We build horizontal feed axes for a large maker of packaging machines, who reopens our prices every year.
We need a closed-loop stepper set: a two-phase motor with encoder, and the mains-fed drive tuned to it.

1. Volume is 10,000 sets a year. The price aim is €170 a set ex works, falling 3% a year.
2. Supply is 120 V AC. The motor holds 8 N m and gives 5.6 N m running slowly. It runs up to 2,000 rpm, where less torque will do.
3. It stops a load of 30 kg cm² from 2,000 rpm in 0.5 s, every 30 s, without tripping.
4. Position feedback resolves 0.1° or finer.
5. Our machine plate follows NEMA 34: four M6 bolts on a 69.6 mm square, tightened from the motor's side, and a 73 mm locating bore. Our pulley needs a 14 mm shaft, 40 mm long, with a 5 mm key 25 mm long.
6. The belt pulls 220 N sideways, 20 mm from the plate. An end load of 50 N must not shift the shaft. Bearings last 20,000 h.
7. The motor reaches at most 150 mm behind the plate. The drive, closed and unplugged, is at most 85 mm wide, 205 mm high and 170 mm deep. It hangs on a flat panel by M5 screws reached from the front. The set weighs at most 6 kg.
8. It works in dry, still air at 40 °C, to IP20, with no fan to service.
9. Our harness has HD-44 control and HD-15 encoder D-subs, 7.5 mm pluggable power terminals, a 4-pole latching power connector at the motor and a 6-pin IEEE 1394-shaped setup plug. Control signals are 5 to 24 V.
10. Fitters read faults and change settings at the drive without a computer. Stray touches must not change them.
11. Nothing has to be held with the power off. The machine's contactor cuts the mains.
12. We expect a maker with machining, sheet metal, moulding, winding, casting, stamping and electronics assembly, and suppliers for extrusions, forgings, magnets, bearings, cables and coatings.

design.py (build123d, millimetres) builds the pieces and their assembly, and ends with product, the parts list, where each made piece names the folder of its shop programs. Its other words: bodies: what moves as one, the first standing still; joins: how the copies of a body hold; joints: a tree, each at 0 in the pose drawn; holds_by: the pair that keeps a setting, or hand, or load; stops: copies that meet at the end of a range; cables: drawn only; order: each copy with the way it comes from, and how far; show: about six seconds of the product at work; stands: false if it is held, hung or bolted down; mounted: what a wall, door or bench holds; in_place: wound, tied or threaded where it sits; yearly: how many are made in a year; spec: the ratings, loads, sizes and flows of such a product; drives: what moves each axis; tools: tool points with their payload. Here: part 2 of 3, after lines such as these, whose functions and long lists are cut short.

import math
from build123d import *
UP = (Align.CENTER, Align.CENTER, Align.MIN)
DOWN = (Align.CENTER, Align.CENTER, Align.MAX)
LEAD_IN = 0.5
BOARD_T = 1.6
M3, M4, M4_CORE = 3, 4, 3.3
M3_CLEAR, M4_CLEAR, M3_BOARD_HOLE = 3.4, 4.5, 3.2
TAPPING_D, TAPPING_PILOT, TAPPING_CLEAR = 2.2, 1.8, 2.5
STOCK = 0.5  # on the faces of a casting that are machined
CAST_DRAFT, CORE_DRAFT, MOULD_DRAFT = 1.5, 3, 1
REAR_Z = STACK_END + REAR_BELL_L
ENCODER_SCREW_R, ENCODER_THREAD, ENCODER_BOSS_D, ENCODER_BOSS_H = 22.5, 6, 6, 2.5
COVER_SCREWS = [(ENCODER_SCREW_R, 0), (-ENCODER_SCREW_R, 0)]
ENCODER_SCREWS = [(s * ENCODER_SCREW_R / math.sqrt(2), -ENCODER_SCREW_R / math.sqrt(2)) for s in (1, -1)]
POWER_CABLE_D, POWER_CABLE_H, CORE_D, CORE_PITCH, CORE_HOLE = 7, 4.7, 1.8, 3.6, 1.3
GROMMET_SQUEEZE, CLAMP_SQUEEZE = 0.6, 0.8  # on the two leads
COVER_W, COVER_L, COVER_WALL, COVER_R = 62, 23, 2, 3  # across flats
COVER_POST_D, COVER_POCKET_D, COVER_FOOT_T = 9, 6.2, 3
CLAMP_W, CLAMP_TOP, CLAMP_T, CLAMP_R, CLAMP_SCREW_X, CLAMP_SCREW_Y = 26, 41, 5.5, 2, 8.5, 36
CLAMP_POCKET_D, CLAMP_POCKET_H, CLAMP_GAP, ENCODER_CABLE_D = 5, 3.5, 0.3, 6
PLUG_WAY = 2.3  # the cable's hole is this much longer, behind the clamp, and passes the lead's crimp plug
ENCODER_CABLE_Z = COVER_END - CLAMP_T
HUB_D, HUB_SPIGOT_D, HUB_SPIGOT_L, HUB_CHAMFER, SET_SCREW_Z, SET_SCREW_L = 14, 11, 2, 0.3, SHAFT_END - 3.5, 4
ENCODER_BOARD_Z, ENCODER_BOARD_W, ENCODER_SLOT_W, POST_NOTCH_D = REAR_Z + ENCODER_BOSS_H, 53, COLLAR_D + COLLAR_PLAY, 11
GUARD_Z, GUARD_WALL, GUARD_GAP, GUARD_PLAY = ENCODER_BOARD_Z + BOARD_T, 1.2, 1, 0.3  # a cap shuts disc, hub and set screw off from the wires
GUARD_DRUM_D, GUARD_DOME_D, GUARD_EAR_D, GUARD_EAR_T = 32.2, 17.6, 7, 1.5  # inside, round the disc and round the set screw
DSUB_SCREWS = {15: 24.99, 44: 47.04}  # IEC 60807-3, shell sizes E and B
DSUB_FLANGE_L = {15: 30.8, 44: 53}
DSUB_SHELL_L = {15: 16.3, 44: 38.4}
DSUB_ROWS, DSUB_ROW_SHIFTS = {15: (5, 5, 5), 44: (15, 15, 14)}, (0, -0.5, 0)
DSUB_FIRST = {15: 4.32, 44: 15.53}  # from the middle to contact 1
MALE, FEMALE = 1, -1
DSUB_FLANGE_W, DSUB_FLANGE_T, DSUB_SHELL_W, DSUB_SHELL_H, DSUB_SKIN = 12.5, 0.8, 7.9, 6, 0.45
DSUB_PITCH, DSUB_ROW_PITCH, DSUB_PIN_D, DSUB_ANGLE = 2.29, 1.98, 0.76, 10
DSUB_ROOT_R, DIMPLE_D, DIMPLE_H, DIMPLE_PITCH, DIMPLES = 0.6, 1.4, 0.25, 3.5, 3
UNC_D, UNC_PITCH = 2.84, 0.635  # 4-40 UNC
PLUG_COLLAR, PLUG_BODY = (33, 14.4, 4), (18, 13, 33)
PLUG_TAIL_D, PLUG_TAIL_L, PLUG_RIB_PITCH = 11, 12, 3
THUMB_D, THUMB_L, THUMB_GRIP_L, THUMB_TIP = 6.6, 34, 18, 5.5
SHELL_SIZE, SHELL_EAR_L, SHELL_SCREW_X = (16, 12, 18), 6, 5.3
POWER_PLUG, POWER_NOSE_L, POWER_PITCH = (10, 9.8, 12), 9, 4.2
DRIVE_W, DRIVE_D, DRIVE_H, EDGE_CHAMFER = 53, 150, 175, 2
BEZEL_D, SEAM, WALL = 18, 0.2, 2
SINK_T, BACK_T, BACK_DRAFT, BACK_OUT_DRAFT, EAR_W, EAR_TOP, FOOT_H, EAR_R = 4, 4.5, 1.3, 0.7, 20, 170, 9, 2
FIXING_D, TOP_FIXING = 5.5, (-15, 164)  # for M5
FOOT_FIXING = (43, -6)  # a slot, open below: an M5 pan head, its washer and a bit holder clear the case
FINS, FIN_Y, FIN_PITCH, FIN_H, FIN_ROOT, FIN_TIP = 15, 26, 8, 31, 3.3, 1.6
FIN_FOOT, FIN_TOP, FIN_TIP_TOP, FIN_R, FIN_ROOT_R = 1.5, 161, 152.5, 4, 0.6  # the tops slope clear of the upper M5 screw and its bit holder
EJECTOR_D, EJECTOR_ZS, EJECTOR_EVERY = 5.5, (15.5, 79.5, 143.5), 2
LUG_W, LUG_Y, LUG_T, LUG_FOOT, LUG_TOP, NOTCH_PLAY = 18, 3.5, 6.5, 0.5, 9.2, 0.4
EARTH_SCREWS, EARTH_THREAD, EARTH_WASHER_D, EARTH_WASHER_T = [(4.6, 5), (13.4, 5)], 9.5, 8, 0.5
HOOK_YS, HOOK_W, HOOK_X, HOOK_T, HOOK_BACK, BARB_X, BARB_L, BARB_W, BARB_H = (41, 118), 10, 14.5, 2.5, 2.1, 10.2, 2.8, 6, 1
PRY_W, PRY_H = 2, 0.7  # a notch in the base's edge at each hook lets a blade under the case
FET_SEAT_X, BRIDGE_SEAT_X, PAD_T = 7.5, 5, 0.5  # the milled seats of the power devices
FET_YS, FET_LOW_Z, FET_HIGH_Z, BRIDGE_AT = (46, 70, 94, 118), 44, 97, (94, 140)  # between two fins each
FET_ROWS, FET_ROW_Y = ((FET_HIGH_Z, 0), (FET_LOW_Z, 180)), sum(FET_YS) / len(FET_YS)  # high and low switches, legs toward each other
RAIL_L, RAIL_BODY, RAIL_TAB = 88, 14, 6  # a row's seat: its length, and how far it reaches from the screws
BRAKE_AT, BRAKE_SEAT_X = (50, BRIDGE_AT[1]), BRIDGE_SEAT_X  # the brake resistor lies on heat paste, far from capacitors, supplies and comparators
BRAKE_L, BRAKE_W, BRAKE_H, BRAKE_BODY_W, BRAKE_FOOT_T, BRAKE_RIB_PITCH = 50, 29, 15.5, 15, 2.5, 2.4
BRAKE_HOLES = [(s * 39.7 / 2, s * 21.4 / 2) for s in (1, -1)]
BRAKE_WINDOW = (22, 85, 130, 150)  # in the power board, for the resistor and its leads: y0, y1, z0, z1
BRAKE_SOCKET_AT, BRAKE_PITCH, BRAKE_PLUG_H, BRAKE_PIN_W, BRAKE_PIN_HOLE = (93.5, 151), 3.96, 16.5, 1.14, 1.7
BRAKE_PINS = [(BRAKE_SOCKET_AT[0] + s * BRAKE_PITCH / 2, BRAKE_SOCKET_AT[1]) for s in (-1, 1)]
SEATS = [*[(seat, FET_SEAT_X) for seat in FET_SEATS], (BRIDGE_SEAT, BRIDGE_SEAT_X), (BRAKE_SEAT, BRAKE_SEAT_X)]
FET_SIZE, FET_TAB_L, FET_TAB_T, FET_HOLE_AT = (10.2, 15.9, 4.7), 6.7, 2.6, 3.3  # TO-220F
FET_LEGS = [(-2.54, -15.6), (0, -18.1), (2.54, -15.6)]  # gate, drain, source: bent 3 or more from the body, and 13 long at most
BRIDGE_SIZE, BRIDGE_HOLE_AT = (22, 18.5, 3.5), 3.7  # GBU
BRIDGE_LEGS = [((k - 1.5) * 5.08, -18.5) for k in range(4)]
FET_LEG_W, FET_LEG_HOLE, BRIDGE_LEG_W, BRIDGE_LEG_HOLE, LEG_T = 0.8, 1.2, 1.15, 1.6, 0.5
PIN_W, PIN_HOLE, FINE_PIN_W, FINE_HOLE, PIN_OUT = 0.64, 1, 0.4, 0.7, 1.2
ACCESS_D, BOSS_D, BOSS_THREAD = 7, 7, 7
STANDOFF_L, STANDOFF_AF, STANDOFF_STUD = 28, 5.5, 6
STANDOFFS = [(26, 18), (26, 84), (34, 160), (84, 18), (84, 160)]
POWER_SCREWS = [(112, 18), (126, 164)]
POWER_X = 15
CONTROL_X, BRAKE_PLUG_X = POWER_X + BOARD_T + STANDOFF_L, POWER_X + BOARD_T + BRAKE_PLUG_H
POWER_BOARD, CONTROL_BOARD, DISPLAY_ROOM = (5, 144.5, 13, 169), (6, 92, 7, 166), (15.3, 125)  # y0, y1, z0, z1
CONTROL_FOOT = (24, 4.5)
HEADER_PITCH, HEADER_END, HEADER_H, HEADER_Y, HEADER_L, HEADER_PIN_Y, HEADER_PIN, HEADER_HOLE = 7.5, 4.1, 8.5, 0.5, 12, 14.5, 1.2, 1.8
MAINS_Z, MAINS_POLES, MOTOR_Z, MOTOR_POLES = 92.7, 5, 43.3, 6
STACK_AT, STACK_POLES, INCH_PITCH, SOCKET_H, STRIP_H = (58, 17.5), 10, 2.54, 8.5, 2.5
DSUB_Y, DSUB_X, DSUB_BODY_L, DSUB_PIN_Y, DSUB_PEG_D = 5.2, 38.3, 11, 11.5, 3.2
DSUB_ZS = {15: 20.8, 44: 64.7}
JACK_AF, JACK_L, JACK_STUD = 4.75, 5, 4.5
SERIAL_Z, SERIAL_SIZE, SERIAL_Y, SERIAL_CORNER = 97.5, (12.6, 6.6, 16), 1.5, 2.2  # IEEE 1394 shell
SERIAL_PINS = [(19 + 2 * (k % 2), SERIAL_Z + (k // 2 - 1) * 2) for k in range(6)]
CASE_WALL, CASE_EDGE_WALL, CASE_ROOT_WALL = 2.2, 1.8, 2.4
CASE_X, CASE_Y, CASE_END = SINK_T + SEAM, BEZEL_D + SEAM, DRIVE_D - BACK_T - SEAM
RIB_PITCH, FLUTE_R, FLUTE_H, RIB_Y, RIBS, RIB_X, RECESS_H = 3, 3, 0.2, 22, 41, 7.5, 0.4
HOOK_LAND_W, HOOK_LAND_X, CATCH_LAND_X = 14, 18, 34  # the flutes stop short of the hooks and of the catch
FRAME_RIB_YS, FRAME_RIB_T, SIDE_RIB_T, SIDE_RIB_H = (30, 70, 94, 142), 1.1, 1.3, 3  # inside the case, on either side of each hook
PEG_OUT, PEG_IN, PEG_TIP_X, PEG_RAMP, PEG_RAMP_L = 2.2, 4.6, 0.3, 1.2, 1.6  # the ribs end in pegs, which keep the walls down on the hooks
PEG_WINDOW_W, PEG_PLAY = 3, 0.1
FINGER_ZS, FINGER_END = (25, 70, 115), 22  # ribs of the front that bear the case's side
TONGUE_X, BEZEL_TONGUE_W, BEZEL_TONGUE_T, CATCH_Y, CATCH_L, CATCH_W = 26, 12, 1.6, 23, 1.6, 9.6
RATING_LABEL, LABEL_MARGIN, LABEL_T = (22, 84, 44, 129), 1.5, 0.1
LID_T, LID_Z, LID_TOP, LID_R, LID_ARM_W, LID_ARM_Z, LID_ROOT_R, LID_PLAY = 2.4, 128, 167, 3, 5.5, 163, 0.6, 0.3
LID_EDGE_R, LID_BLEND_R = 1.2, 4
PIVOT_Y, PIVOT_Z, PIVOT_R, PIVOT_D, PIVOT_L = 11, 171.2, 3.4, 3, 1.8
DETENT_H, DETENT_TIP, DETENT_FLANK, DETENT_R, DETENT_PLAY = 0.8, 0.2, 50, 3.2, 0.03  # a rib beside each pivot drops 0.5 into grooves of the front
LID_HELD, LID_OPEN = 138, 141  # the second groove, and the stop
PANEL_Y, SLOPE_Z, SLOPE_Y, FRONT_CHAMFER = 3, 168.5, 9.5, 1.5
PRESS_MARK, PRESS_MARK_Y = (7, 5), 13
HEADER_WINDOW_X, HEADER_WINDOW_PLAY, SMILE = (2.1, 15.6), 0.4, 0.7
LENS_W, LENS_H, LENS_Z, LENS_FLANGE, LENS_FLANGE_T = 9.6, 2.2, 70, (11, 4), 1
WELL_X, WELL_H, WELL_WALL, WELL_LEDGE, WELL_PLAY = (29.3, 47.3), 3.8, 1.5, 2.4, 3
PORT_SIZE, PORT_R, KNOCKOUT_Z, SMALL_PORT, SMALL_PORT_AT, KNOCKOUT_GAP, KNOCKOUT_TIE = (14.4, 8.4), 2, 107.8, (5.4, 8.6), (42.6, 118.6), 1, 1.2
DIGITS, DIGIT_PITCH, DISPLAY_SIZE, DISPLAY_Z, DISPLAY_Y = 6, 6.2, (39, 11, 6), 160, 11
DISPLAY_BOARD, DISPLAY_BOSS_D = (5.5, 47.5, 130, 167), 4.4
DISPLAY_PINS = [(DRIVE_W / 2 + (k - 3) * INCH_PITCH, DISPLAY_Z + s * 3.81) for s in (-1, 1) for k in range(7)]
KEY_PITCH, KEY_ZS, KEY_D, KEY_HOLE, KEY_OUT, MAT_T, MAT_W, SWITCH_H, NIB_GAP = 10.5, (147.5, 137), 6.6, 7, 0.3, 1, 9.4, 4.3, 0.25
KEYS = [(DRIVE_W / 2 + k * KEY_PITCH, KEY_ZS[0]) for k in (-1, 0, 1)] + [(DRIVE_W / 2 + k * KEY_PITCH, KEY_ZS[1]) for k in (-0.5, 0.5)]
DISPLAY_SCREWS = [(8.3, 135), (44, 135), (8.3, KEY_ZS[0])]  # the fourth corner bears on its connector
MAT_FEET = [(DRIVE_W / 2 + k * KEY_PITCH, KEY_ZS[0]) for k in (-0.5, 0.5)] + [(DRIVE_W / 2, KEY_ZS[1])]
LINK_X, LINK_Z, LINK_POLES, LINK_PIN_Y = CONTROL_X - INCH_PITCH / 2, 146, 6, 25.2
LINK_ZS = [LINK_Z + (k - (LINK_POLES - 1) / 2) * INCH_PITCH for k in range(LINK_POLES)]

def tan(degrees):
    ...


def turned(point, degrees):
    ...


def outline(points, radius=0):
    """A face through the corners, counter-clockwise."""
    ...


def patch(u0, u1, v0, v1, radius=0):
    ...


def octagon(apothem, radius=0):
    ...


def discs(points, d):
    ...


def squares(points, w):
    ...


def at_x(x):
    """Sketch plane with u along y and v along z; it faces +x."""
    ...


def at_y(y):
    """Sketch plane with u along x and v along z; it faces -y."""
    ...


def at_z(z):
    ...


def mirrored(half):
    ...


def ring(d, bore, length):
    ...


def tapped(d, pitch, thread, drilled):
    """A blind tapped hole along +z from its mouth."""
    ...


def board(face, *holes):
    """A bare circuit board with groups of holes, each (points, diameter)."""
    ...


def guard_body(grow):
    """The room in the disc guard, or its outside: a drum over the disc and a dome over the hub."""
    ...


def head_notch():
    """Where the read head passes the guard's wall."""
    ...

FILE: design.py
def make_disc_guard():
    ear_l = ENCODER_SCREW_R - GUARD_DRUM_D / 2
    with BuildPart() as guard:
        add(guard_body(GUARD_WALL))
        with BuildSketch(at_z(GUARD_Z)):  # ears under the board's two screws
            for x, y in ENCODER_SCREWS:
                SlotCenterPoint((x * (1 - ear_l / 2 / ENCODER_SCREW_R), y * (1 - ear_l / 2 / ENCODER_SCREW_R)), (x, y), GUARD_EAR_D)
            add(discs(ENCODER_SCREWS, M3_BOARD_HOLE), mode=Mode.SUBTRACT)
        extrude(amount=GUARD_EAR_T)
        add(guard_body(0), mode=Mode.SUBTRACT)
        add(head_notch(), mode=Mode.SUBTRACT)
        with BuildSketch(at_z(GUARD_Z)):  # an apron closes the board's slot, and locates the guard in it
            Circle(GUARD_DRUM_D / 2 + GUARD_WALL)
            Circle(GUARD_DRUM_D / 2, mode=Mode.SUBTRACT)
            add(patch((GUARD_PLAY - ENCODER_SLOT_W) / 2, (ENCODER_SLOT_W - GUARD_PLAY) / 2, 0, GUARD_DRUM_D), mode=Mode.INTERSECT)
        extrude(amount=REAR_Z + GUARD_PLAY - GUARD_Z, taper=MOULD_DRAFT)
    return guard.part


def clamp_outline(foot):
    with BuildSketch() as sketch:
        add(patch(-CLAMP_W / 2, CLAMP_W / 2, foot, CLAMP_TOP))
        fillet(sketch.vertices().group_by(Axis.Y)[-1], CLAMP_R)
    return sketch.sketch


CLAMP_SCREWS = [(s * CLAMP_SCREW_X, CLAMP_SCREW_Y) for s in (1, -1)]


def cover_room(inset):
    """The inside of the encoder cover, less the wells of its two screws."""
    with BuildPart() as room:
        extrude(at_z(REAR_Z) * octagon(COVER_W / 2 - inset, COVER_R), COVER_L - inset, taper=MOULD_DRAFT)
        extrude(at_z(REAR_Z) * discs(COVER_SCREWS, COVER_POST_D), COVER_L, taper=-MOULD_DRAFT, mode=Mode.SUBTRACT)
    return room.part


def cable_way():
    with BuildPart() as way_out:
        with BuildSketch(at_y(CLAMP_TOP)):
            with Locations((0, ENCODER_CABLE_Z - PLUG_WAY / 2)):
                SlotCenterToCenter(PLUG_WAY, ENCODER_CABLE_D + CLAMP_GAP, rotation=90)
        extrude(amount=CLAMP_TOP - COVER_W / 2 + COVER_WALL + 1, taper=MOULD_DRAFT / 2)
    return way_out.part


def make_encoder_cover():
    with BuildPart() as cover:
        extrude(at_z(REAR_Z) * octagon(COVER_W / 2, COVER_R), COVER_L, taper=MOULD_DRAFT)
        extrude(at_z(ENCODER_CABLE_Z) * clamp_outline(COVER_W / 2 - COVER_WALL), CLAMP_T, taper=MOULD_DRAFT)  # fixed jaw of the cable clamp
        add(cover_room(COVER_WALL), mode=Mode.SUBTRACT)
        extrude(at_z(REAR_Z + COVER_FOOT_T) * discs(COVER_SCREWS, COVER_POCKET_D), COVER_L, taper=-MOULD_DRAFT, mode=Mode.SUBTRACT)
        extrude(at_z(REAR_Z) * discs(COVER_SCREWS, M3_CLEAR), COVER_FOOT_T, mode=Mode.SUBTRACT)
        extrude(at_z(ENCODER_CABLE_Z) * discs(CLAMP_SCREWS, TAPPING_PILOT), CLAMP_T, mode=Mode.SUBTRACT)
        add(cable_way(), mode=Mode.SUBTRACT)
    return cover.part


def make_cable_clamp():
    with BuildPart() as clamp:
        extrude(at_z(ENCODER_CABLE_Z) * clamp_outline(COVER_W / 2), -CLAMP_T, taper=MOULD_DRAFT)
        extrude(at_y(CLAMP_TOP) * discs([(0, ENCODER_CABLE_Z + CLAMP_GAP + CLAMP_SQUEEZE)], ENCODER_CABLE_D + CLAMP_GAP), CLAMP_TOP, mode=Mode.SUBTRACT)
        with Locations(Plane(origin=(0, 0, ENCODER_CABLE_Z - CLAMP_T), x_dir=(-1, 0, 0), z_dir=(0, 0, -1))):
            with Locations(*CLAMP_SCREWS):
                CounterBoreHole(TAPPING_CLEAR / 2, CLAMP_POCKET_D / 2, CLAMP_POCKET_H)
    return clamp.part


# ================================================================ Screws

PAN_HEADS = {TAPPING_D: (4.2, 1.8), M3: (5.6, 2.4), M4: (8, 3.1)}


def pan_screw(d, length):
    across, high = PAN_HEADS[d]
    point = (0.2, 0.8 * d) if d == TAPPING_D else (0.385 * d, 0.12 * d)
    with BuildPart() as screw:
        with BuildSketch(Plane.XZ):
            with BuildLine():
                Polyline((0.29 * across, high), (0, high), (0, -length), (point[0], -length), (d / 2, point[1] - length), (d / 2, 0), (across / 2, 0), (across / 2, 0.45 * high))
                RadiusArc((across / 2, 0.45 * high), (0.29 * across, high), -0.7 * high)
            make_face()
        revolve(axis=Axis.Z)
        for turn in (0, 90):
            recess = outline([(-0.27 * across, high), (0.27 * across, high), (0.07 * across, 0.25 * high), (-0.07 * across, 0.25 * high)])
            extrude(Rot(0, 0, turn) * (Plane.XZ * recess), 0.1 * d, both=True, mode=Mode.SUBTRACT)
    return screw.part


def make_set_screw():
    with BuildPart() as screw:
        Cylinder(M3 / 2, SET_SCREW_L, align=DOWN)
        chamfer(screw.edges().sort_by(Axis.Z)[0], 0.36)
        with BuildSketch():
            RegularPolygon(0.75, 6, major_radius=False)
        extrude(amount=-1.6, mode=Mode.SUBTRACT)
    return screw.part


def hexagon_post(af, length, d, stud, depth):
    with BuildPart() as post:
        Cylinder(0.59 * af, length, align=UP)
        chamfer(post.edges().filter_by(GeomType.CIRCLE), 0.08 * af)
        with BuildSketch():
            RegularPolygon(af / 2, 6, major_radius=False, rotation=30)
        extrude(amount=length, mode=Mode.INTERSECT)
        extrude(at_z(length) * discs([(0, 0)], d), -depth, mode=Mode.SUBTRACT)
        Cylinder(d / 2, stud, align=DOWN)
        chamfer(post.edges().group_by(Axis.Z)[0], 0.3)
    return post.part


def make_standoff():
    return hexagon_post(STANDOFF_AF, STANDOFF_L, M3, STANDOFF_STUD, STANDOFF_STUD)


def make_jack_post():
    return hexagon_post(JACK_AF, JACK_L, UNC_D, JACK_STUD, JACK_L - 1)


def make_earth_washer():
    return ring(EARTH_WASHER_D, M4 + 0.3, EARTH_WASHER_T)


# ================================================================ Plugs and sockets


def d_outline(poles, grow=0):
    with BuildSketch() as sketch:
        Trapezoid(DSUB_SHELL_L[poles] + 0.8 + 2 * grow, DSUB_SHELL_W + 2 * grow, 90 - DSUB_ANGLE, rotation=180)
        fillet(sketch.vertices(), 2.2 + grow)
    return sketch.sketch


def dsub_contacts(poles, gender):
    """Contact 1 first, row by row. On the mating face, wide side up, it is at the top left of a plug and the top right of a socket."""
    return [(gender * ((k + shift) * DSUB_PITCH - DSUB_FIRST[poles]), (1 - row) * DSUB_ROW_PITCH)
            for row, (count, shift) in enumerate(zip(DSUB_ROWS[poles], DSUB_ROW_SHIFTS)) for k in range(count)]


def dsub_screws(poles):
    return [(s * DSUB_SCREWS[poles] / 2, 0) for s in (1, -1)]


def dsub_shell(poles, grow):
    with BuildPart() as shell:
        with BuildSketch():
            RectangleRounded(DSUB_FLANGE_L[poles], DSUB_FLANGE_W, 1)
            add(discs(dsub_screws(poles), M3_BOARD_HOLE), mode=Mode.SUBTRACT)
        extrude(amount=-DSUB_FLANGE_T)
        extrude(d_outline(poles, grow), DSUB_SHELL_H)
        fillet(shell.edges(Select.LAST).group_by(Axis.Z)[0], DSUB_ROOT_R)
        extrude(d_outline(poles, grow - DSUB_SKIN), DSUB_SHELL_H, mode=Mode.SUBTRACT)
    return shell.part


def make_encoder_plug_shell():
    grow = DSUB_SKIN + 0.2
    dimples = discs([((k - (DIMPLES - 1) / 2) * DIMPLE_PITCH, DSUB_SHELL_H / 2) for k in range(DIMPLES)], DIMPLE_D)
    with BuildPart() as shell:
        add(dsub_shell(15, grow))
        for side in (1, -1):
            extrude(at_y(side * (DSUB_SHELL_W / 2 + grow)) * dimples, side * DIMPLE_H, taper=50, mode=Mode.SUBTRACT)
        extrude(discs(dsub_contacts(15, MALE), DSUB_PIN_D), DSUB_SHELL_H - 0.7)
    return shell.part


def make_encoder_plug_insert():
    with BuildPart() as insert:
        extrude(d_outline(15, 0.2), 1.5)
        extrude(discs(dsub_contacts(15, MALE), DSUB_PIN_D), 1.5, mode=Mode.SUBTRACT)
    return insert.part


def make_encoder_plug():
    back, (width, thick, length) = -DSUB_FLANGE_T, PLUG_BODY
    with BuildPart() as plug:
        with BuildSketch(at_z(back)):
            RectangleRounded(*PLUG_COLLAR[:2], 1.5)
        extrude(amount=-PLUG_COLLAR[2])
        with BuildSketch(at_z(back)):
            RectangleRounded(width, thick, 3)
        extrude(amount=-length - back)
        fillet(plug.edges().group_by(Axis.Z)[0], 2)
        with Locations((0, 0, -length)):
            Cone(PLUG_TAIL_D / 2 - 0.5, PLUG_TAIL_D / 2, PLUG_TAIL_L, align=DOWN)
        with Locations(*[(0, 0, -length - k * PLUG_RIB_PITCH) for k in (1, 2, 3)]):  # grooves that let the tail bend
            add(ring(PLUG_TAIL_D + 1, PLUG_TAIL_D - 2.6, 1), mode=Mode.SUBTRACT)
        for side in (1, -1):  # grip
            extrude(at_y(side * thick / 2) * patch(-4.5, 4.5, -17, -6, 1), 0.4, both=True, mode=Mode.SUBTRACT)
            for k in range(6):
                extrude(at_y(side * thick / 2) * patch(-4.5, 4.5, -19.5 - 1.8 * k, -18.6 - 1.8 * k), 0.4, both=True, mode=Mode.SUBTRACT)
        extrude(at_z(back) * discs(dsub_screws(15), M3_BOARD_HOLE), -PLUG_COLLAR[2], mode=Mode.SUBTRACT)
        extrude(at_z(-length - PLUG_TAIL_L) * discs([(0, 0)], ENCODER_CABLE_D), PLUG_TAIL_L, mode=Mode.SUBTRACT)
    return plug.part


def make_thumbscrew():
    with BuildPart() as screw:
        extrude(at_z(THUMB_TIP) * discs([(0, 0)], UNC_D), -THUMB_TIP - DSUB_FLANGE_T - PLUG_COLLAR[2])
        chamfer(screw.edges().sort_by(Axis.Z)[-1], 0.4)
    return screw.part


def make_thumbscrew_knob():
    with BuildPart() as knob:
        Cylinder(THUMB_D / 2, THUMB_L, align=DOWN)
        chamfer(knob.edges().sort_by(Axis.Z)[0], 0.8)
        with Locations((0, 0, THUMB_GRIP_L - THUMB_L)):
            add(ring(THUMB_D + 1, THUMB_D - 1.4, 1.2), mode=Mode.SUBTRACT)
        with Locations((0, 0, -THUMB_L)):
            with PolarLocations(THUMB_D / 2, 6):
                Cylinder(0.6, THUMB_GRIP_L - 2, align=UP, mode=Mode.SUBTRACT)
    return knob.part


SHELL_SCREWS = [(s * SHELL_SCREW_X, SHELL_EAR_L / 2 - SHELL_SIZE[2]) for s in (1, -1)]


def make_back_shell():
    width, height, length = SHELL_SIZE
    with BuildPart() as shell:
        Box(width, height, length, align=DOWN)
        fillet(shell.edges().filter_by(Axis.Y).group_by(Axis.Z)[0], SHELL_EAR_L / 2 - 0.2)
        extrude(at_y(height / 2) * patch(-width, width, SHELL_EAR_L + 1 - length, SHELL_EAR_L + 4 - length), 1, mode=Mode.SUBTRACT)
        extrude(at_y(height / 2) * discs(SHELL_SCREWS, 4.6), 2.2, mode=Mode.SUBTRACT)
        extrude(at_y(height / 2) * discs(SHELL_SCREWS, TAPPING_PILOT), 10, mode=Mode.SUBTRACT)
        with Locations((0, 0, -length)):
            Cone(POWER_CABLE_D / 2 + 0.6, POWER_CABLE_D / 2 + 1.8, 7, align=DOWN)
        extrude(at_z(-length - 7) * discs([(0, 0)], POWER_CABLE_D), length + 7, mode=Mode.SUBTRACT)
        Box(*POWER_PLUG[:2], 8, mode=Mode.SUBTRACT)
    return shell.part


def make_power_plug():
    width, height, length = POWER_PLUG
    with BuildPart() as plug:
        extrude(at_z(-4) * patch(-width / 2, width / 2, -height / 2, height / 2), length + 4)
        with BuildSketch(at_z(length)):  # four keyed sleeves
            with GridLocations(POWER_PITCH, POWER_PITCH, 2, 2):
                RectangleRounded(POWER_PITCH - 0.4, POWER_PITCH - 0.4, 0.7)
                Circle(1.3, mode=Mode.SUBTRACT)
        extrude(amount=POWER_NOSE_L)
        latch = [(width / 2, 3), (width / 2 + 2.4, 1), (width / 2 + 2.4, length + 4), (width / 2 + 0.2, length + 6), (width / 2 + 0.2, length + 3),
                 (width / 2 + 1.2, length + 3), (width / 2 + 1.2, 6), (width / 2, 6)]
        extrude(at_y(0) * outline(latch), 1.8, both=True)
    return plug.part


def dsub_tails(poles):
    """Where the socket's contacts come down to the board, as y and z of the drive."""
    return [(DSUB_PIN_Y + row, DSUB_ZS[poles] + along) for along, row in dsub_contacts(poles, FEMALE)]


def dsub_pegs(poles):
    """The board locks stand in line with the middle row."""
    return [(DSUB_PIN_Y, DSUB_ZS[poles] + along) for along, _ in dsub_screws(poles)]


def dsub_place(poles):
    return Plane(origin=(DSUB_X, DSUB_Y, DSUB_ZS[poles]), x_dir=(0, 0, 1), z_dir=(0, -1, 0)).location


def dsub_socket_shell(poles):
    with BuildPart() as shell:
        add(dsub_shell(poles, 0))
        extrude(d_outline(poles, -DSUB_SKIN), -DSUB_FLANGE_T, mode=Mode.SUBTRACT)
    return shell.part


def dsub_socket(poles):
    """The insulator of a right-angle socket, with its contacts' tails and two board locks."""
    seat, length = CONTROL_X - DSUB_X, DSUB_FLANGE_L[poles]
    local = lambda points: [(z - DSUB_ZS[poles], DSUB_Y - y) for y, z in points]
    with BuildPart() as socket:
        extrude(at_z(-DSUB_FLANGE_T) * patch(-length / 2, length / 2, -seat, DSUB_FLANGE_W / 2), -DSUB_BODY_L)
        extrude(at_z(-DSUB_FLANGE_T) * d_outline(poles, -DSUB_SKIN), DSUB_FLANGE_T + DSUB_SHELL_H + 0.1)
        extrude(at_z(1) * discs(dsub_contacts(poles, FEMALE), DSUB_PIN_D + 0.3), DSUB_SHELL_H, mode=Mode.SUBTRACT)
        extrude(discs(dsub_screws(poles), UNC_D), -JACK_STUD - 1.5, mode=Mode.SUBTRACT)
        extrude(at_y(-seat) * discs(local(dsub_tails(poles)), PIN_W), BOARD_T + PIN_OUT)
        extrude(at_y(-seat) * discs(local(dsub_pegs(poles)), DSUB_PEG_D - 0.1), BOARD_T + PIN_OUT)
    return socket.part


def serial_outline(inset):
    right, left, half = CONTROL_X - inset, CONTROL_X - SERIAL_SIZE[0] + inset, SERIAL_SIZE[1] / 2 - inset
    corner = SERIAL_CORNER - 0.6 * inset
    return outline([(x, SERIAL_Z + z) for x, z in mirrored([(left, half), (right - corner, half), (right, half - corner)])], 0.6)


def make_serial_shell():
    with BuildPart() as shell:
        extrude(at_y(SERIAL_Y) * serial_outline(0), -SERIAL_SIZE[2])
        extrude(at_y(SERIAL_Y) * serial_outline(DSUB_SKIN), -SERIAL_SIZE[2], mode=Mode.SUBTRACT)
    return shell.part


def make_serial_socket():
    with BuildPart() as socket:
        extrude(at_y(SERIAL_Y + 6) * serial_outline(DSUB_SKIN), 6 - SERIAL_SIZE[2])
        extrude(at_y(SERIAL_Y + SERIAL_SIZE[2]) * patch(CONTROL_X - SERIAL_SIZE[0], CONTROL_X, SERIAL_Z - SERIAL_SIZE[1] / 2, SERIAL_Z + SERIAL_SIZE[1] / 2), -5)
        extrude(at_x(CONTROL_X) * squares(SERIAL_PINS, FINE_PIN_W), BOARD_T + PIN_OUT)
        extrude(at_y(SERIAL_Y + 1) * patch(CONTROL_X - 10.5, CONTROL_X - 3, SERIAL_Z - 0.8, SERIAL_Z + 0.8), -5)
    return socket.part


def header_zs(middle, poles):
    return [middle + ((poles - 1) / 2 - k) * HEADER_PITCH for k in range(poles)]


def power_header(middle, poles):
    """A shrouded right-angle header that hangs under the power board."""
    zs, left, mid = header_zs(middle, poles), POWER_X - HEADER_H, POWER_X - HEADER_H / 2
    with BuildPart() as header:
        extrude(at_y(HEADER_Y) * patch(left, POWER_X, zs[-1] - HEADER_END, zs[0] + HEADER_END), -HEADER_L)
        with BuildSketch(at_y(HEADER_Y)):
            add(patch(left + 0.8, POWER_X - 2.2, zs[-1] - HEADER_END + 0.8, zs[0] + HEADER_END - 0.8))
            with Locations(*[(POWER_X - 2.2, z) for z in zs]):  # coding grooves
                RectangleRounded(3, 4.4, 1.2)
        extrude(amount=2.5 - HEADER_L, mode=Mode.SUBTRACT)
        extrude(at_y(HEADER_Y + 2) * squares([(mid, z) for z in zs], HEADER_PIN), HEADER_Y + 2 - HEADER_PIN_Y)
        extrude(at_x(mid - HEADER_PIN / 2) * squares([(HEADER_PIN_Y, z) for z in zs], HEADER_PIN), POWER_X + BOARD_T + PIN_OUT - mid + HEADER_PIN / 2)
    return header.part


STACK_PINS = [(STACK_AT[0] + (k // 2 - (STACK_POLES - 1) / 2) * INCH_PITCH, STACK_AT[1] + (k % 2 - 0.5) * INCH_PITCH) for k in range(2 * STACK_POLES)]


def make_stacking_header():
    with BuildPart() as header:
        extrude(at_x(POWER_X + BOARD_T) * squares(STACK_PINS, INCH_PITCH), STRIP_H)
        extrude(at_x(CONTROL_X - SOCKET_H) * squares(STACK_PINS, INCH_PITCH), -STRIP_H)
        extrude(at_x(POWER_X - PIN_OUT) * squares(STACK_PINS, PIN_W), CONTROL_X - 3 - POWER_X + PIN_OUT)
    return header.part


def make_stacking_socket():
    with BuildPart() as socket:
        extrude(at_x(CONTROL_X) * squares(STACK_PINS, INCH_PITCH), -SOCKET_H)
        extrude(at_x(CONTROL_X - 2) * squares(STACK_PINS, PIN_W), -SOCKET_H, mode=Mode.SUBTRACT)
        extrude(at_x(CONTROL_X) * squares(STACK_PINS, PIN_W), BOARD_T + PIN_OUT)
    return socket.part


LINK_PINS = [(LINK_X, z) for z in LINK_ZS]
LINK_TAILS = [(LINK_PIN_Y, z) for z in LINK_ZS]
LINK_Y = DISPLAY_Y + BOARD_T + STRIP_H


def make_display_header():
    with BuildPart() as header:
        extrude(at_y(LINK_Y) * squares(LINK_PINS, INCH_PITCH), STRIP_H)
        extrude(at_y(DISPLAY_Y - PIN_OUT) * squares(LINK_PINS, PIN_W), DISPLAY_Y - PIN_OUT - LINK_Y - 5.5)
    return header.part


def make_display_socket():
    with BuildPart() as socket:
        extrude(at_y(LINK_Y) * squares(LINK_PINS, INCH_PITCH), -SOCKET_H)
        extrude(at_y(LINK_Y) * squares(LINK_PINS, PIN_W), 2 - SOCKET_H, mode=Mode.SUBTRACT)
        extrude(at_y(LINK_Y + SOCKET_H) * squares(LINK_PINS, PIN_W), LINK_Y + SOCKET_H - LINK_PIN_Y)
        extrude(at_x(LINK_X - PIN_W / 2) * squares(LINK_TAILS, PIN_W), CONTROL_X + BOARD_T + PIN_OUT - LINK_X + PIN_W / 2)
    return socket.part


# ================================================================ Drive


def power_device(size, hole_at, legs, leg_w, seat):
    """A package that lies on the heat sink, its screw hole at the origin, with its legs bent up through the power board."""
    width, length, thick = size
    with BuildPart() as device:
        extrude(patch(-width / 2, width / 2, hole_at - length, hole_at), thick)
        Hole(M3_BOARD_HOLE / 2)
        for x, y in legs:
            extrude(at_z(thick / 2) * patch(x - leg_w / 2, x + leg_w / 2, y, hole_at - length), LEG_T)
        with BuildSketch(at_z(thick / 2)):
            with Locations(*legs):
                Rectangle(leg_w, LEG_T)
        extrude(amount=POWER_X + BOARD_T + PIN_OUT - seat - thick / 2)
    return device.part


def make_mosfet():
    with BuildPart() as fet:
        add(power_device(FET_SIZE, FET_HOLE_AT, FET_LEGS, FET_LEG_W, FET_SEAT_X + PAD_T))
        extrude(at_z(FET_TAB_T) * patch(-FET_SIZE[0], FET_SIZE[0], FET_HOLE_AT - FET_TAB_L, FET_HOLE_AT), FET_SIZE[2], mode=Mode.SUBTRACT)
    return fet.part


def make_bridge_rectifier():
    return power_device(BRIDGE_SIZE, BRIDGE_HOLE_AT, BRIDGE_LEGS, BRIDGE_LEG_W, BRIDGE_SEAT_X)


def make_brake_resistor():
    with BuildPart() as resistor:
        with BuildSketch(at_x(0)):
            Rectangle(BRAKE_BODY_W, BRAKE_H, align=(Align.CENTER, Align.MIN))
            with Locations((0, BRAKE_H)):  # between its cooling ribs
                with GridLocations(BRAKE_RIB_PITCH, 1, 5, 1):
                    Rectangle(BRAKE_RIB_PITCH / 2, BRAKE_RIB_PITCH, mode=Mode.SUBTRACT)
            Rectangle(BRAKE_W, BRAKE_FOOT_T, align=(Align.CENTER, Align.MIN))
        extrude(amount=BRAKE_L / 2, both=True)
        extrude(discs(BRAKE_HOLES, M3_BOARD_HOLE), BRAKE_FOOT_T, mode=Mode.SUBTRACT)
    return resistor.part


def make_brake_connector():
    (y, z), width, depth = BRAKE_SOCKET_AT, 2 * BRAKE_PITCH, 8.5
    with BuildPart() as connector:
        extrude(at_x(POWER_X + BOARD_T) * patch(y - width / 2, y + width / 2, z - depth / 2, z + depth / 2), STRIP_H)
        extrude(at_x(BRAKE_PLUG_X) * patch(y - width / 2, y + width / 2, z - 3, z + 3, 0.5), -BRAKE_PLUG_H)  # the plug
        extrude(at_x(BRAKE_PLUG_X - 2) * patch(y - 2, y + 2, z, z + depth / 2), -BRAKE_PLUG_H / 2)  # its latch, which keys it
        extrude(at_x(POWER_X - PIN_OUT) * squares(BRAKE_PINS, BRAKE_PIN_W), BOARD_T + PIN_OUT)
    return connector.part


FETS = [((y, z), turn) for y in FET_YS for z, turn in FET_ROWS]  # high and low switch of each half bridge
FET_SCREWS = [at for at, _ in FETS]
BOSSES = STANDOFFS + POWER_SCREWS


def placed(points, at, turn=0):
    return [(at[0] + x, at[1] + y) for x, y in (turned(p, turn) for p in points)]


BRAKE_SCREWS = placed(BRAKE_HOLES, BRAKE_AT)
SEAT_SCREWS = [*FET_SCREWS, BRIDGE_AT, *BRAKE_SCREWS]

def hook_section(way):
    """A hook of the heat sink, as x and z: at the top (1) or the bottom (-1)."""
    z = lambda below: DRIVE_H / 2 + way * (DRIVE_H / 2 - below)
    arm = [(SINK_T - 1, z(HOOK_BACK)), (HOOK_X - 1, z(HOOK_BACK)), (HOOK_X, z(HOOK_BACK + LEAD_IN)), (HOOK_X, z(HOOK_BACK + HOOK_T - 0.6)), (SINK_T - 1, z(HOOK_BACK + HOOK_T))]
    barb = [(BARB_X, z(HOOK_BACK)), (BARB_X, z(HOOK_BACK - BARB_H)), (BARB_X + 0.8, z(HOOK_BACK - BARB_H)), (BARB_X + BARB_L, z(HOOK_BACK))]
    return outline(arm), outline(barb)


def fin():
    """One fin about y = 0, standing on the base toward -x."""
    with BuildSketch() as side:
        Polygon((0, FIN_FOOT), (0, FIN_TOP), (-FIN_H, FIN_TIP_TOP), (-FIN_H, FIN_FOOT + FIN_H * tan(CAST_DRAFT)), align=None)
        fillet(side.vertices().group_by(Axis.X)[0], FIN_R)
    with BuildSketch() as section:
        add(outline(mirrored([(1, FIN_ROOT), (0, FIN_ROOT), (0, FIN_ROOT / 2), (-FIN_H, FIN_TIP / 2)])))
        fillet([v for v in section.vertices() if abs(v.X) < 0.01 and abs(v.Y) < FIN_ROOT - 1], FIN_ROOT_R)
    with BuildPart() as part:
        extrude(section.sketch, DRIVE_H)
        extrude(at_y(0) * side.sketch, FIN_ROOT, both=True, mode=Mode.INTERSECT)
    return part.part


def heat_sink_casting():
    front, lean, rear_lean = DRIVE_D - BACK_T, tan(BACK_DRAFT), tan(BACK_OUT_DRAFT)
    back = DRIVE_D + 0.3 + DRIVE_W * rear_lean
    top, foot = DRIVE_H - DRIVE_W * rear_lean, DRIVE_W * rear_lean - FOOT_H
    with BuildSketch() as back_outline:
        Polygon((0, -FOOT_H), (DRIVE_W, foot), (DRIVE_W, top - EDGE_CHAMFER), (DRIVE_W - EDGE_CHAMFER, top), (0, DRIVE_H), (0, EAR_TOP),
                (-EAR_W, EAR_TOP - EAR_W * lean), (-EAR_W, EAR_W * lean - FOOT_H), align=None)
        fillet([v for v in back_outline.vertices() if v.X < -1 or v.X > 1 > v.Y], EAR_R)
    with BuildPart() as sink:
        extrude(at_z(-FOOT_H) * outline([(0, front), (DRIVE_W, front + DRIVE_W * lean), (DRIVE_W, back - DRIVE_W * rear_lean), (0, back),
                                         (-EAR_W, back - EAR_W * lean), (-EAR_W, front + EAR_W * tan(2))]), DRIVE_H + FOOT_H)
        extrude(at_y(DRIVE_D) * back_outline.sketch, 2 * BACK_T, both=True, mode=Mode.INTERSECT)  # back plate with its two ears
        extrude(at_x(0) * outline([(CASE_Y, LUG_TOP), (CASE_Y, DRIVE_H), (DRIVE_D - 1, DRIVE_H), (DRIVE_D - 1, 0), (CASE_Y, 0), (CASE_Y, LUG_FOOT),
                                   (LUG_Y + 1, LUG_FOOT), (LUG_Y + 1, LUG_TOP)]), SINK_T, taper=CAST_DRAFT + 1)  # base
        extrude(at_x(0) * patch(LUG_Y - STOCK, LUG_Y + LUG_T, LUG_FOOT, LUG_TOP, 1), LUG_W, taper=CAST_DRAFT)  # earth lug
        with Locations(*[(0, FIN_Y + k * FIN_PITCH) for k in range(FINS)]):
            add(fin())
        ejectors = [(FIN_Y + k * FIN_PITCH, z) for k in range(0, FINS, EJECTOR_EVERY) for z in EJECTOR_ZS]
        extrude(at_x(0) * discs(ejectors, EJECTOR_D), -FIN_H - 0.3, taper=CAST_DRAFT + 0.5)
        for seat, x in SEATS:
            extrude(at_x(SINK_T) * patch(*seat, 3), x + STOCK - SINK_T, taper=2 * CORE_DRAFT)
        with BuildSketch(at_x(0)):  # windows for the case's pegs
            with Locations(*[(y, DRIVE_H / 2 + way * (DRIVE_H - PEG_OUT - PEG_IN) / 2) for y in FRAME_RIB_YS for way in (1, -1)]):
                RectangleRounded(PEG_WINDOW_W, PEG_IN - PEG_OUT + 2 * PEG_PLAY, 0.5)
        extrude(amount=SINK_T, taper=-CORE_DRAFT, mode=Mode.SUBTRACT)
        with BuildSketch(at_x(SINK_T)):
            with Locations(*[(y, z) for y in HOOK_YS for z in (0, DRIVE_H)]):
                RectangleRounded(HOOK_W, 2 * PRY_H, 0.5)
        extrude(amount=-PRY_W, taper=CORE_DRAFT, mode=Mode.SUBTRACT)
        extrude(at_x(SINK_T) * discs(BOSSES, BOSS_D), POWER_X + STOCK - SINK_T, taper=CAST_DRAFT + 0.5)
        for y in HOOK_YS:
            for way in (1, -1):
                arm, barb = hook_section(way)
                extrude(at_y(y) * arm, HOOK_W / 2, both=True)
                extrude(at_y(y) * barb, BARB_W / 2, both=True)
    return sink.part


def make_heat_sink():
    with BuildPart() as sink:
        add(heat_sink_casting())
        extrude(at_y(DRIVE_D) * patch(-2 * EAR_W, 2 * DRIVE_W, -2 * FOOT_H, 2 * DRIVE_H), -BACK_T, mode=Mode.SUBTRACT)
        for seat, x in SEATS:
            extrude(at_x(x) * patch(*seat), 2 * STOCK, mode=Mode.SUBTRACT)
        extrude(at_x(POWER_X) * discs(BOSSES, BOSS_D), 2 * STOCK, mode=Mode.SUBTRACT)
        extrude(at_y(LUG_Y) * patch(-1, LUG_W + 1, 0, LUG_TOP + 1), 2 * STOCK, mode=Mode.SUBTRACT)
        with Locations(*[(POWER_X, y, z) for y, z in BOSSES]):
            add(tapped(M3, 0.5, BOSS_THREAD, BOSS_THREAD + 1.5), rotation=(0, -90, 0), mode=Mode.SUBTRACT)
        extrude(at_x(0) * discs(SEAT_SCREWS, M3), FET_SEAT_X, mode=Mode.SUBTRACT)
        with Locations(*[(x, LUG_Y, z) for x, z in EARTH_SCREWS]):
            add(tapped(M4, 0.7, EARTH_THREAD, EARTH_THREAD + 1.5), rotation=(-90, 0, 0), mode=Mode.SUBTRACT)
        with BuildSketch(at_y(DRIVE_D)):
            add(discs([TOP_FIXING], FIXING_D))
            with Locations((FOOT_FIXING[0], FOOT_FIXING[1] - FOOT_H / 2)):
                SlotCenterToCenter(FOOT_H, FIXING_D, rotation=90)
        extrude(amount=BACK_T, mode=Mode.SUBTRACT)
    return sink.part


def make_thermal_pad():
    with BuildPart() as pad:
        with BuildSketch():
            add(patch(-RAIL_L / 2, RAIL_L / 2, -RAIL_BODY, RAIL_TAB, 2))
            add(discs([(y - FET_ROW_Y, 0) for y in FET_YS], M3_CLEAR), mode=Mode.SUBTRACT)
        extrude(amount=PAD_T)
    return pad.part


def stepped_corners(y0, y1, z0, z1):
    """A board whose upper front corner is cut back for the display."""
    y, z = DISPLAY_ROOM
    return [(y0, z0), (y1, z0), (y1, z1), (y, z1), (y, z), (y0, z)]


def control_corners():
    """The control board has a foot under its feedback socket, ahead of the case's ribs."""
    (front, low), *rest = stepped_corners(*CONTROL_BOARD)
    y, z = CONTROL_FOOT
    return [(front, z), (y, z), (y, low), *rest]


def flipped(points):
    return [(-y, z) for y, z in points]


HEADER_PINS = [(HEADER_PIN_Y, z) for z in header_zs(MAINS_Z, MAINS_POLES) + header_zs(MOTOR_Z, MOTOR_POLES)]


def power_outline():
    with BuildSketch() as sketch:
        add(outline(stepped_corners(*POWER_BOARD), 1))
        add(patch(*BRAKE_WINDOW, 2), mode=Mode.SUBTRACT)
    return sketch.sketch


def make_power_board():
    legs = [p for at, turn in FETS for p in placed(FET_LEGS, at, turn)]
    return board(power_outline(), (BOSSES, M3_BOARD_HOLE), (FET_SCREWS + [BRIDGE_AT], ACCESS_D), (legs, FET_LEG_HOLE),
                 (placed(BRIDGE_LEGS, BRIDGE_AT), BRIDGE_LEG_HOLE), (HEADER_PINS, HEADER_HOLE), (STACK_PINS, PIN_HOLE), (BRAKE_PINS, BRAKE_PIN_HOLE))


def make_control_board():
    return board(outline(flipped(control_corners()), 1), (flipped(STANDOFFS), M3_BOARD_HOLE), (flipped(dsub_pegs(15) + dsub_pegs(44)), DSUB_PEG_D),
                 (flipped(SERIAL_PINS), FINE_HOLE), (flipped(dsub_tails(15) + dsub_tails(44) + STACK_PINS + LINK_TAILS), PIN_HOLE))


def make_display_board():
    return board(patch(*DISPLAY_BOARD, 1), (DISPLAY_SCREWS, TAPPING_CLEAR), (DISPLAY_PINS, FINE_HOLE), (LINK_PINS, PIN_HOLE))


def make_display():
    width, height, thick = DISPLAY_SIZE
    with BuildPart() as display:
        with Locations((DRIVE_W / 2, DISPLAY_Z)):
            Box(width, height, thick, align=UP)
        with BuildSketch(at_z(thick)):  # seven segments a digit
            with Locations((DRIVE_W / 2, DISPLAY_Z)):
                with GridLocations(DIGIT_PITCH, 1, DIGITS, 1):
                    with GridLocations(1, 3.3, 1, 3):
                        Rectangle(2.6, 0.6)
                    with GridLocations(3.6, 3.3, 2, 2):
                        Rectangle(0.6, 2.6)
        extrude(amount=-0.2, mode=Mode.SUBTRACT)
        extrude(squares(DISPLAY_PINS, FINE_PIN_W), -BOARD_T - PIN_OUT)
    return display.part


def make_keypad():
    back = PANEL_Y + WALL + MAT_T
    with BuildPart() as keypad:
        with BuildSketch(at_y(back)):
            for z in KEY_ZS:
                xs = [x for x, row in KEYS if row == z]
                add(patch(min(xs) - MAT_W / 2, max(xs) + MAT_W / 2, z - KEY_PITCH / 2 - 0.2, z + KEY_PITCH / 2 + 0.2, 2))
        extrude(amount=MAT_T)
        extrude(at_y(back) * discs(KEYS, KEY_D), MAT_T + WALL + KEY_OUT)
        fillet(keypad.edges().group_by(Axis.Y)[0], 0.6)
        extrude(at_y(back) * discs(KEYS, 3), back + SWITCH_H + NIB_GAP - DISPLAY_Y)  # nibs over the switches
        extrude(at_y(back) * discs(MAT_FEET, 2.4), back - DISPLAY_Y, taper=MOULD_DRAFT)
    return keypad.part


def case_room(beyond=0):
    """The case's inside, as x and z."""
    lean = (CASE_ROOT_WALL - CASE_EDGE_WALL) / (DRIVE_W - CASE_WALL - CASE_X)
    edge, side = CASE_EDGE_WALL - lean * beyond, DRIVE_W - CASE_WALL
    with BuildSketch() as sketch:
        Polygon((CASE_X - beyond, edge), (side, CASE_ROOT_WALL), (side, DRIVE_H - CASE_ROOT_WALL), (CASE_X - beyond, DRIVE_H - edge), align=None)
        fillet(sketch.vertices().group_by(Axis.X)[-1], 1)
    return sketch.sketch


def shell_section(left, inset=0):
    """The section that case and front share, as x and z."""
    right, low, high, c = DRIVE_W - inset, inset, DRIVE_H - inset, EDGE_CHAMFER - inset / 2
    return outline([(left, low), (right - c, low), (right, low + c), (right, high - c), (right - c, high), (left, high)])


def frame_rib(way):
    """A rib under the case's top (1) or over its bottom (-1), about y = 0. It runs on past the wall's edge as a ramped peg."""
    z = lambda below: DRIVE_H / 2 + way * (DRIVE_H / 2 - below)
    side, lean = DRIVE_W - CASE_WALL, tan(MOULD_DRAFT / 2)
    profile = [(PEG_TIP_X, PEG_OUT + PEG_RAMP), (PEG_TIP_X + PEG_RAMP_L, PEG_OUT), (CASE_X, PEG_OUT), (CASE_X, CASE_EDGE_WALL), (side, CASE_EDGE_WALL),
               (side, PEG_IN + (side - SINK_T) * lean), (SINK_T, PEG_IN), (PEG_TIP_X, PEG_IN - LEAD_IN / 2)]
    with BuildPart() as rib:
        extrude(at_y(0) * outline([(x, z(below)) for x, below in profile]), FRAME_RIB_T, both=True)
        extrude(outline(mirrored([(0, FRAME_RIB_T / 2), (side, FRAME_RIB_T / 2 + side * lean)])), DRIVE_H, mode=Mode.INTERSECT)
    return rib.part


def make_case():
    ribs = [RIB_Y + k * RIB_PITCH for k in range(RIBS)]
    with BuildPart() as case:
        extrude(at_y(CASE_END) * shell_section(CASE_X), CASE_END - CASE_Y)
        extrude(at_y(CASE_END) * case_room(), CASE_END - CASE_Y, mode=Mode.SUBTRACT)
        with Locations(*[(0, y) for y in FRAME_RIB_YS]):
            add([frame_rib(1), frame_rib(-1)])
        with BuildSketch(at_x(DRIVE_W - CASE_WALL)):
            with Locations(*[(y, DRIVE_H / 2) for y in FRAME_RIB_YS]):
                Rectangle(SIDE_RIB_T, DRIVE_H - 2 * PEG_IN)
        extrude(amount=-SIDE_RIB_H, taper=MOULD_DRAFT)
        side_flutes = discs([(DRIVE_W + FLUTE_R - FLUTE_H, y) for y in ribs], 2 * FLUTE_R)
        extrude(at_z(EDGE_CHAMFER + 1) * side_flutes, DRIVE_H - 2 * EDGE_CHAMFER - 2, mode=Mode.SUBTRACT)
        extrude(at_x(DRIVE_W) * patch(*[v + s * LABEL_MARGIN for v, s in zip(RATING_LABEL, (-1, 1, -1, 1))]), -RECESS_H, mode=Mode.SUBTRACT)
        for z, out in ((0, -1), (DRIVE_H, 1)):
            for y in ribs[1:]:
                start = CATCH_LAND_X if y < CATCH_Y + RIB_PITCH else HOOK_LAND_X if any(abs(y - hook) < HOOK_LAND_W / 2 for hook in HOOK_YS) else RIB_X
                extrude(at_x(start) * discs([(y, z + out * (FLUTE_R - FLUTE_H))], 2 * FLUTE_R), DRIVE_W - EDGE_CHAMFER - 1 - start, mode=Mode.SUBTRACT)
            with BuildSketch(at_z(z)):  # windows for the hooks and for the front's catch
                for y in HOOK_YS:
                    add(patch(BARB_X - 0.1, BARB_X + BARB_L + 0.3, y - BARB_W / 2 - 0.3, y + BARB_W / 2 + 0.3))
                add(patch(TONGUE_X - CATCH_W / 2 - SEAM, TONGUE_X + CATCH_W / 2 + SEAM, CATCH_Y - 0.1, CATCH_Y + CATCH_L + 0.1))
            extrude(amount=CASE_ROOT_WALL, both=True, mode=Mode.SUBTRACT)
    return case.part


def arm_zone(grow):
    """Where the front is narrower for the arms of the display cover, as y and z."""
    side, pivot = LID_ARM_W + LID_PLAY + grow, PIVOT_Y + PIVOT_R + LID_PLAY + grow
    knee = (side + 0.6, LID_ARM_Z - 1 - grow / 2)
    with BuildSketch() as sketch:
        add(outline([(-1, LID_Z - LID_PLAY - grow - 0.2), (side, LID_Z - LID_PLAY - grow), knee, (pivot, PIVOT_Z - 2.6 - grow / 2), (pivot, DRIVE_H + 1), (-1, DRIVE_H + 1)]))
        fillet(sketch.vertices().sort_by_distance(knee)[0], LID_BLEND_R - LID_PLAY - grow)
    return sketch.sketch


def bezel_body(inset):
    """The front's shape, inset from its outer faces."""
    depth, neck, lean = BEZEL_D - inset, LID_T + LID_PLAY + inset, tan(MOULD_DRAFT)
    right, slope = DRIVE_W - inset - depth * lean, inset * math.sqrt(2)
    with BuildPart() as wide:
        extrude(at_y(BEZEL_D) * shell_section(inset, inset), depth, taper=MOULD_DRAFT)
    with BuildPart() as narrow:
        extrude(outline([(neck, BEZEL_D), (neck + 0.2, 0), (DRIVE_W - neck - 0.2, 0), (DRIVE_W - neck, BEZEL_D)]), DRIVE_H + 1)
    with BuildPart() as cheeks:
        extrude(at_x(-1) * arm_zone(inset), DRIVE_W + 2)
        add(narrow.part, mode=Mode.SUBTRACT)
    with BuildPart() as body:
        add(wide.part)
        add(cheeks.part, mode=Mode.SUBTRACT)
        panel, low = PANEL_Y + inset, LID_Z - LID_PLAY - inset
        extrude(at_x(-1) * outline([(-1, low - 0.2), (panel, low - 0.2 + (panel + 1) * 0.2 / (LID_ARM_W + LID_PLAY + inset + 1)), (panel, SLOPE_Z + inset - slope),
                                    (SLOPE_Y + slope + 1, DRIVE_H + 1), (-1, DRIVE_H + 1)]), DRIVE_W + 2, mode=Mode.SUBTRACT)
        extrude(at_y(BEZEL_D) * patch(-1, LUG_W + NOTCH_PLAY + inset, -1, LUG_TOP + NOTCH_PLAY + inset), BEZEL_D, taper=-MOULD_DRAFT, mode=Mode.SUBTRACT)
        c = FRONT_CHAMFER - inset / 2
        extrude(outline([(right - c, inset), (right + 1, inset + c + 1), (right + 1, inset)]), DRIVE_H, mode=Mode.SUBTRACT)
    return body.part


def lens_outline(grow=0):
    with BuildSketch() as sketch:
        half = (LENS_W - LENS_H) / 2
        with BuildLine(mode=Mode.PRIVATE):
            smile = ThreePointArc((-half, SMILE / 4), (0, -SMILE / 4), (half, SMILE / 4))
        with Locations((sum(HEADER_WINDOW_X) / 2, LENS_Z)):
            SlotArc(smile, LENS_H + 2 * grow)
    return sketch.sketch


def header_window(middle, poles, smile_at):
    """The window of a power header; the end next to the charge lamp (smile_at: 1 top, -1 bottom) follows the lamp's curve."""
    (left, right), half = HEADER_WINDOW_X, (poles - 1) * HEADER_PITCH / 2 + HEADER_END + HEADER_WINDOW_PLAY
    near, far = middle + smile_at * half + SMILE * (smile_at > 0), middle - smile_at * half
    with BuildSketch() as sketch:
        with BuildLine():
            Polyline((left, near), (left, far), (right, far), (right, near))
            ThreePointArc((right, near), ((left + right) / 2, near - SMILE), (left, near))
        make_face()
    return sketch.sketch


def knockout(at, size, radius):
    with BuildSketch() as sketch:
        with Locations(at):
            RectangleRounded(*size, radius)
            RectangleRounded(size[0] - 2 * KNOCKOUT_GAP, size[1] - 2 * KNOCKOUT_GAP, max(radius - KNOCKOUT_GAP, 0.2), mode=Mode.SUBTRACT)
            Rectangle(size[0], KNOCKOUT_TIE, mode=Mode.SUBTRACT)
            Rectangle(KNOCKOUT_TIE, size[1], mode=Mode.SUBTRACT)
    return sketch.sketch


def well_zs(poles):
    return DSUB_ZS[poles] - DSUB_SCREWS[poles] / 2 - WELL_PLAY, DSUB_ZS[poles] + DSUB_SCREWS[poles] / 2 + WELL_PLAY


def tongue_section(way):
    """A tongue of the front and its barb, as y and z: at the top (1) or the bottom (-1)."""
    z = lambda below: DRIVE_H / 2 + way * (DRIVE_H / 2 - below)
    back, end = CASE_ROOT_WALL - 0.1, CATCH_Y + CATCH_L
    root = SLOPE_Y - 1.5 if way > 0 else WALL - 0.5
    arm = [(root, z(WALL)), (BEZEL_D, z(WALL - 0.2)), (BEZEL_D, z(back)), (end + 1, z(back)), (end + 1.5, z(back + LEAD_IN)), (end + 1.5, z(back + BEZEL_TONGUE_T - 0.3)), (root, z(back + BEZEL_TONGUE_T))]
    barb = [(CATCH_Y, z(back)), (CATCH_Y, z(back - 0.8)), (CATCH_Y + 0.4, z(back - 0.8)), (end, z(back))]
    return outline(arm), outline(barb)


def detent(side, turn=0, grow=0):
    """The rib on the cover's left (1) or right (-1) arm, with the cover opened by turn. It points to the rear when the cover is shut."""
    flare, tip = 1 / tan(DETENT_FLANK), DETENT_TIP / 2 + grow
    section = mirrored([(LID_T, tip + (DETENT_H + grow) * flare), (LID_T + DETENT_H + grow, tip)])
    with BuildPart() as rib:
        plane = Plane(origin=(DRIVE_W / 2, PIVOT_Y, PIVOT_Z), x_dir=(side, 0, 0), z_dir=(0, *turned((1, 0), -turn)))
        extrude(plane * outline([(x - DRIVE_W / 2, z) for x, z in section]), DETENT_R + 6 * grow)
    return rib.part


def finger():
    """A rib inside the front's right wall, as x and y, whose end reaches under the case."""
    inner, under, wall = DRIVE_W - CASE_WALL - SIDE_RIB_H, DRIVE_W - CASE_WALL - SEAM, DRIVE_W - WALL / 2
    return outline([(inner, WALL), (wall, WALL), (wall, BEZEL_D), (under, BEZEL_D), (under, FINGER_END - 1.5), (under - 1, FINGER_END), (inner + 0.3, FINGER_END)])


def make_front():
    port_x = CONTROL_X - SERIAL_SIZE[0] / 2
    with BuildPart() as front:
        add(bezel_body(0))
        add(bezel_body(WALL), mode=Mode.SUBTRACT)
        extrude(at_y(WALL) * patch(WELL_X[0] - WELL_WALL, WELL_X[1] + WELL_WALL, WALL, well_zs(44)[1] + WELL_WALL), WALL - DSUB_Y + SEAM, taper=MOULD_DRAFT)
        for poles in DSUB_ZS:  # wells of the two D-sub sockets
            extrude(at_y(WELL_H) * patch(*WELL_X, *well_zs(poles), 0.6), WELL_H, taper=-MOULD_DRAFT, mode=Mode.SUBTRACT)
            extrude(at_y(WELL_H) * patch(WELL_X[0] + WELL_LEDGE, WELL_X[1] - WELL_LEDGE, *well_zs(poles)), -WALL, mode=Mode.SUBTRACT)
        with BuildSketch(at_y(0)):
            add(header_window(MAINS_Z, MAINS_POLES, -1))
            add(header_window(MOTOR_Z, MOTOR_POLES, 1))
            add(lens_outline(0.05))
            with Locations((port_x, SERIAL_Z)):
                RectangleRounded(*PORT_SIZE, PORT_R)
            add(knockout((port_x, KNOCKOUT_Z), PORT_SIZE, PORT_R))
            add(knockout(SMALL_PORT_AT, SMALL_PORT, 0.5))
        extrude(amount=-WALL, mode=Mode.SUBTRACT)
        with BuildSketch(at_y(PANEL_Y)):  # display window and keys
            with Locations((DRIVE_W / 2, DISPLAY_Z)):
                RectangleRounded(DISPLAY_SIZE[0] - 2, DISPLAY_SIZE[1] - 2, 1)
            add(discs(KEYS, KEY_HOLE))
        extrude(amount=-WALL, mode=Mode.SUBTRACT)
        extrude(at_y(DISPLAY_Y) * discs(DISPLAY_SCREWS, DISPLAY_BOSS_D), DISPLAY_Y - PANEL_Y - WALL, taper=-MOULD_DRAFT)
        extrude(at_y(DISPLAY_Y) * discs(DISPLAY_SCREWS, TAPPING_PILOT), DISPLAY_Y - PANEL_Y - WALL, taper=MOULD_DRAFT / 2, mode=Mode.SUBTRACT)
        for way in (1, -1):
            arm, barb = tongue_section(way)
            extrude(at_x(TONGUE_X) * arm, BEZEL_TONGUE_W / 2, both=True)
            extrude(at_x(TONGUE_X) * barb, CATCH_W / 2, both=True)
        for z in FINGER_ZS:
            with BuildPart(mode=Mode.PRIVATE) as rib:
                extrude(at_z(z) * finger(), SIDE_RIB_T, both=True)
                extrude(at_y(WALL) * patch(0, 2 * DRIVE_W, z - SIDE_RIB_T / 2 - 0.1, z + SIDE_RIB_T / 2 + 0.1), -FINGER_END, taper=MOULD_DRAFT / 2, mode=Mode.INTERSECT)
            add(rib.part)
        with BuildSketch(at_z(DRIVE_H)):  # mark over the catch
            with Locations((TONGUE_X, PRESS_MARK_Y)):
                RectangleRounded(*PRESS_MARK, 0.8)
        extrude(amount=-RECESS_H - 0.2, mode=Mode.SUBTRACT)
        for x in (0, DRIVE_W):
            extrude(at_x(x) * discs([(PIVOT_Y, PIVOT_Z)], PIVOT_D + LID_PLAY), LID_T + LID_PLAY + WALL + 0.2, both=True, mode=Mode.SUBTRACT)
        add([detent(side, turn, DETENT_PLAY) for side in (1, -1) for turn in (0, LID_HELD)], mode=Mode.SUBTRACT)
    return front.part


def make_charge_lens():
    with BuildPart() as lens:
        extrude(at_y(WALL) * lens_outline(), WALL)
        with BuildSketch(at_y(WALL)):
            with Locations((sum(HEADER_WINDOW_X) / 2, LENS_Z)):
                RectangleRounded(*LENS_FLANGE, 1)
        extrude(amount=-LENS_FLANGE_T)
    return lens.part


def lid_arm():
    """An arm of the display cover, as y and z."""
    with BuildSketch() as sketch:
        reach = PIVOT_R / math.sqrt(2)
        Polygon((0, LID_Z), (LID_T, LID_Z), (LID_ARM_W, LID_Z + LID_R), (LID_ARM_W, LID_ARM_Z), (PIVOT_Y + reach, PIVOT_Z - reach), (PIVOT_Y - reach, PIVOT_Z + reach), (LID_T, LID_TOP), (0, LID_TOP), align=None)
        fillet(sketch.vertices().sort_by_distance((LID_ARM_W, LID_ARM_Z))[0], LID_BLEND_R)
        add(discs([(PIVOT_Y, PIVOT_Z)], 2 * PIVOT_R))
    return sketch.sketch


def lid_room():
    """The room between the arms of the display cover, behind its plate."""
    inner = [(LID_T + (BEZEL_D - LID_T) * tan(MOULD_DRAFT / 2), LID_T), (LID_T, BEZEL_D)]
    with BuildPart() as room:
        extrude(outline(inner + [(DRIVE_W - x, y) for x, y in inner[::-1]], LID_ROOT_R), DRIVE_H + 1)
    return room.part
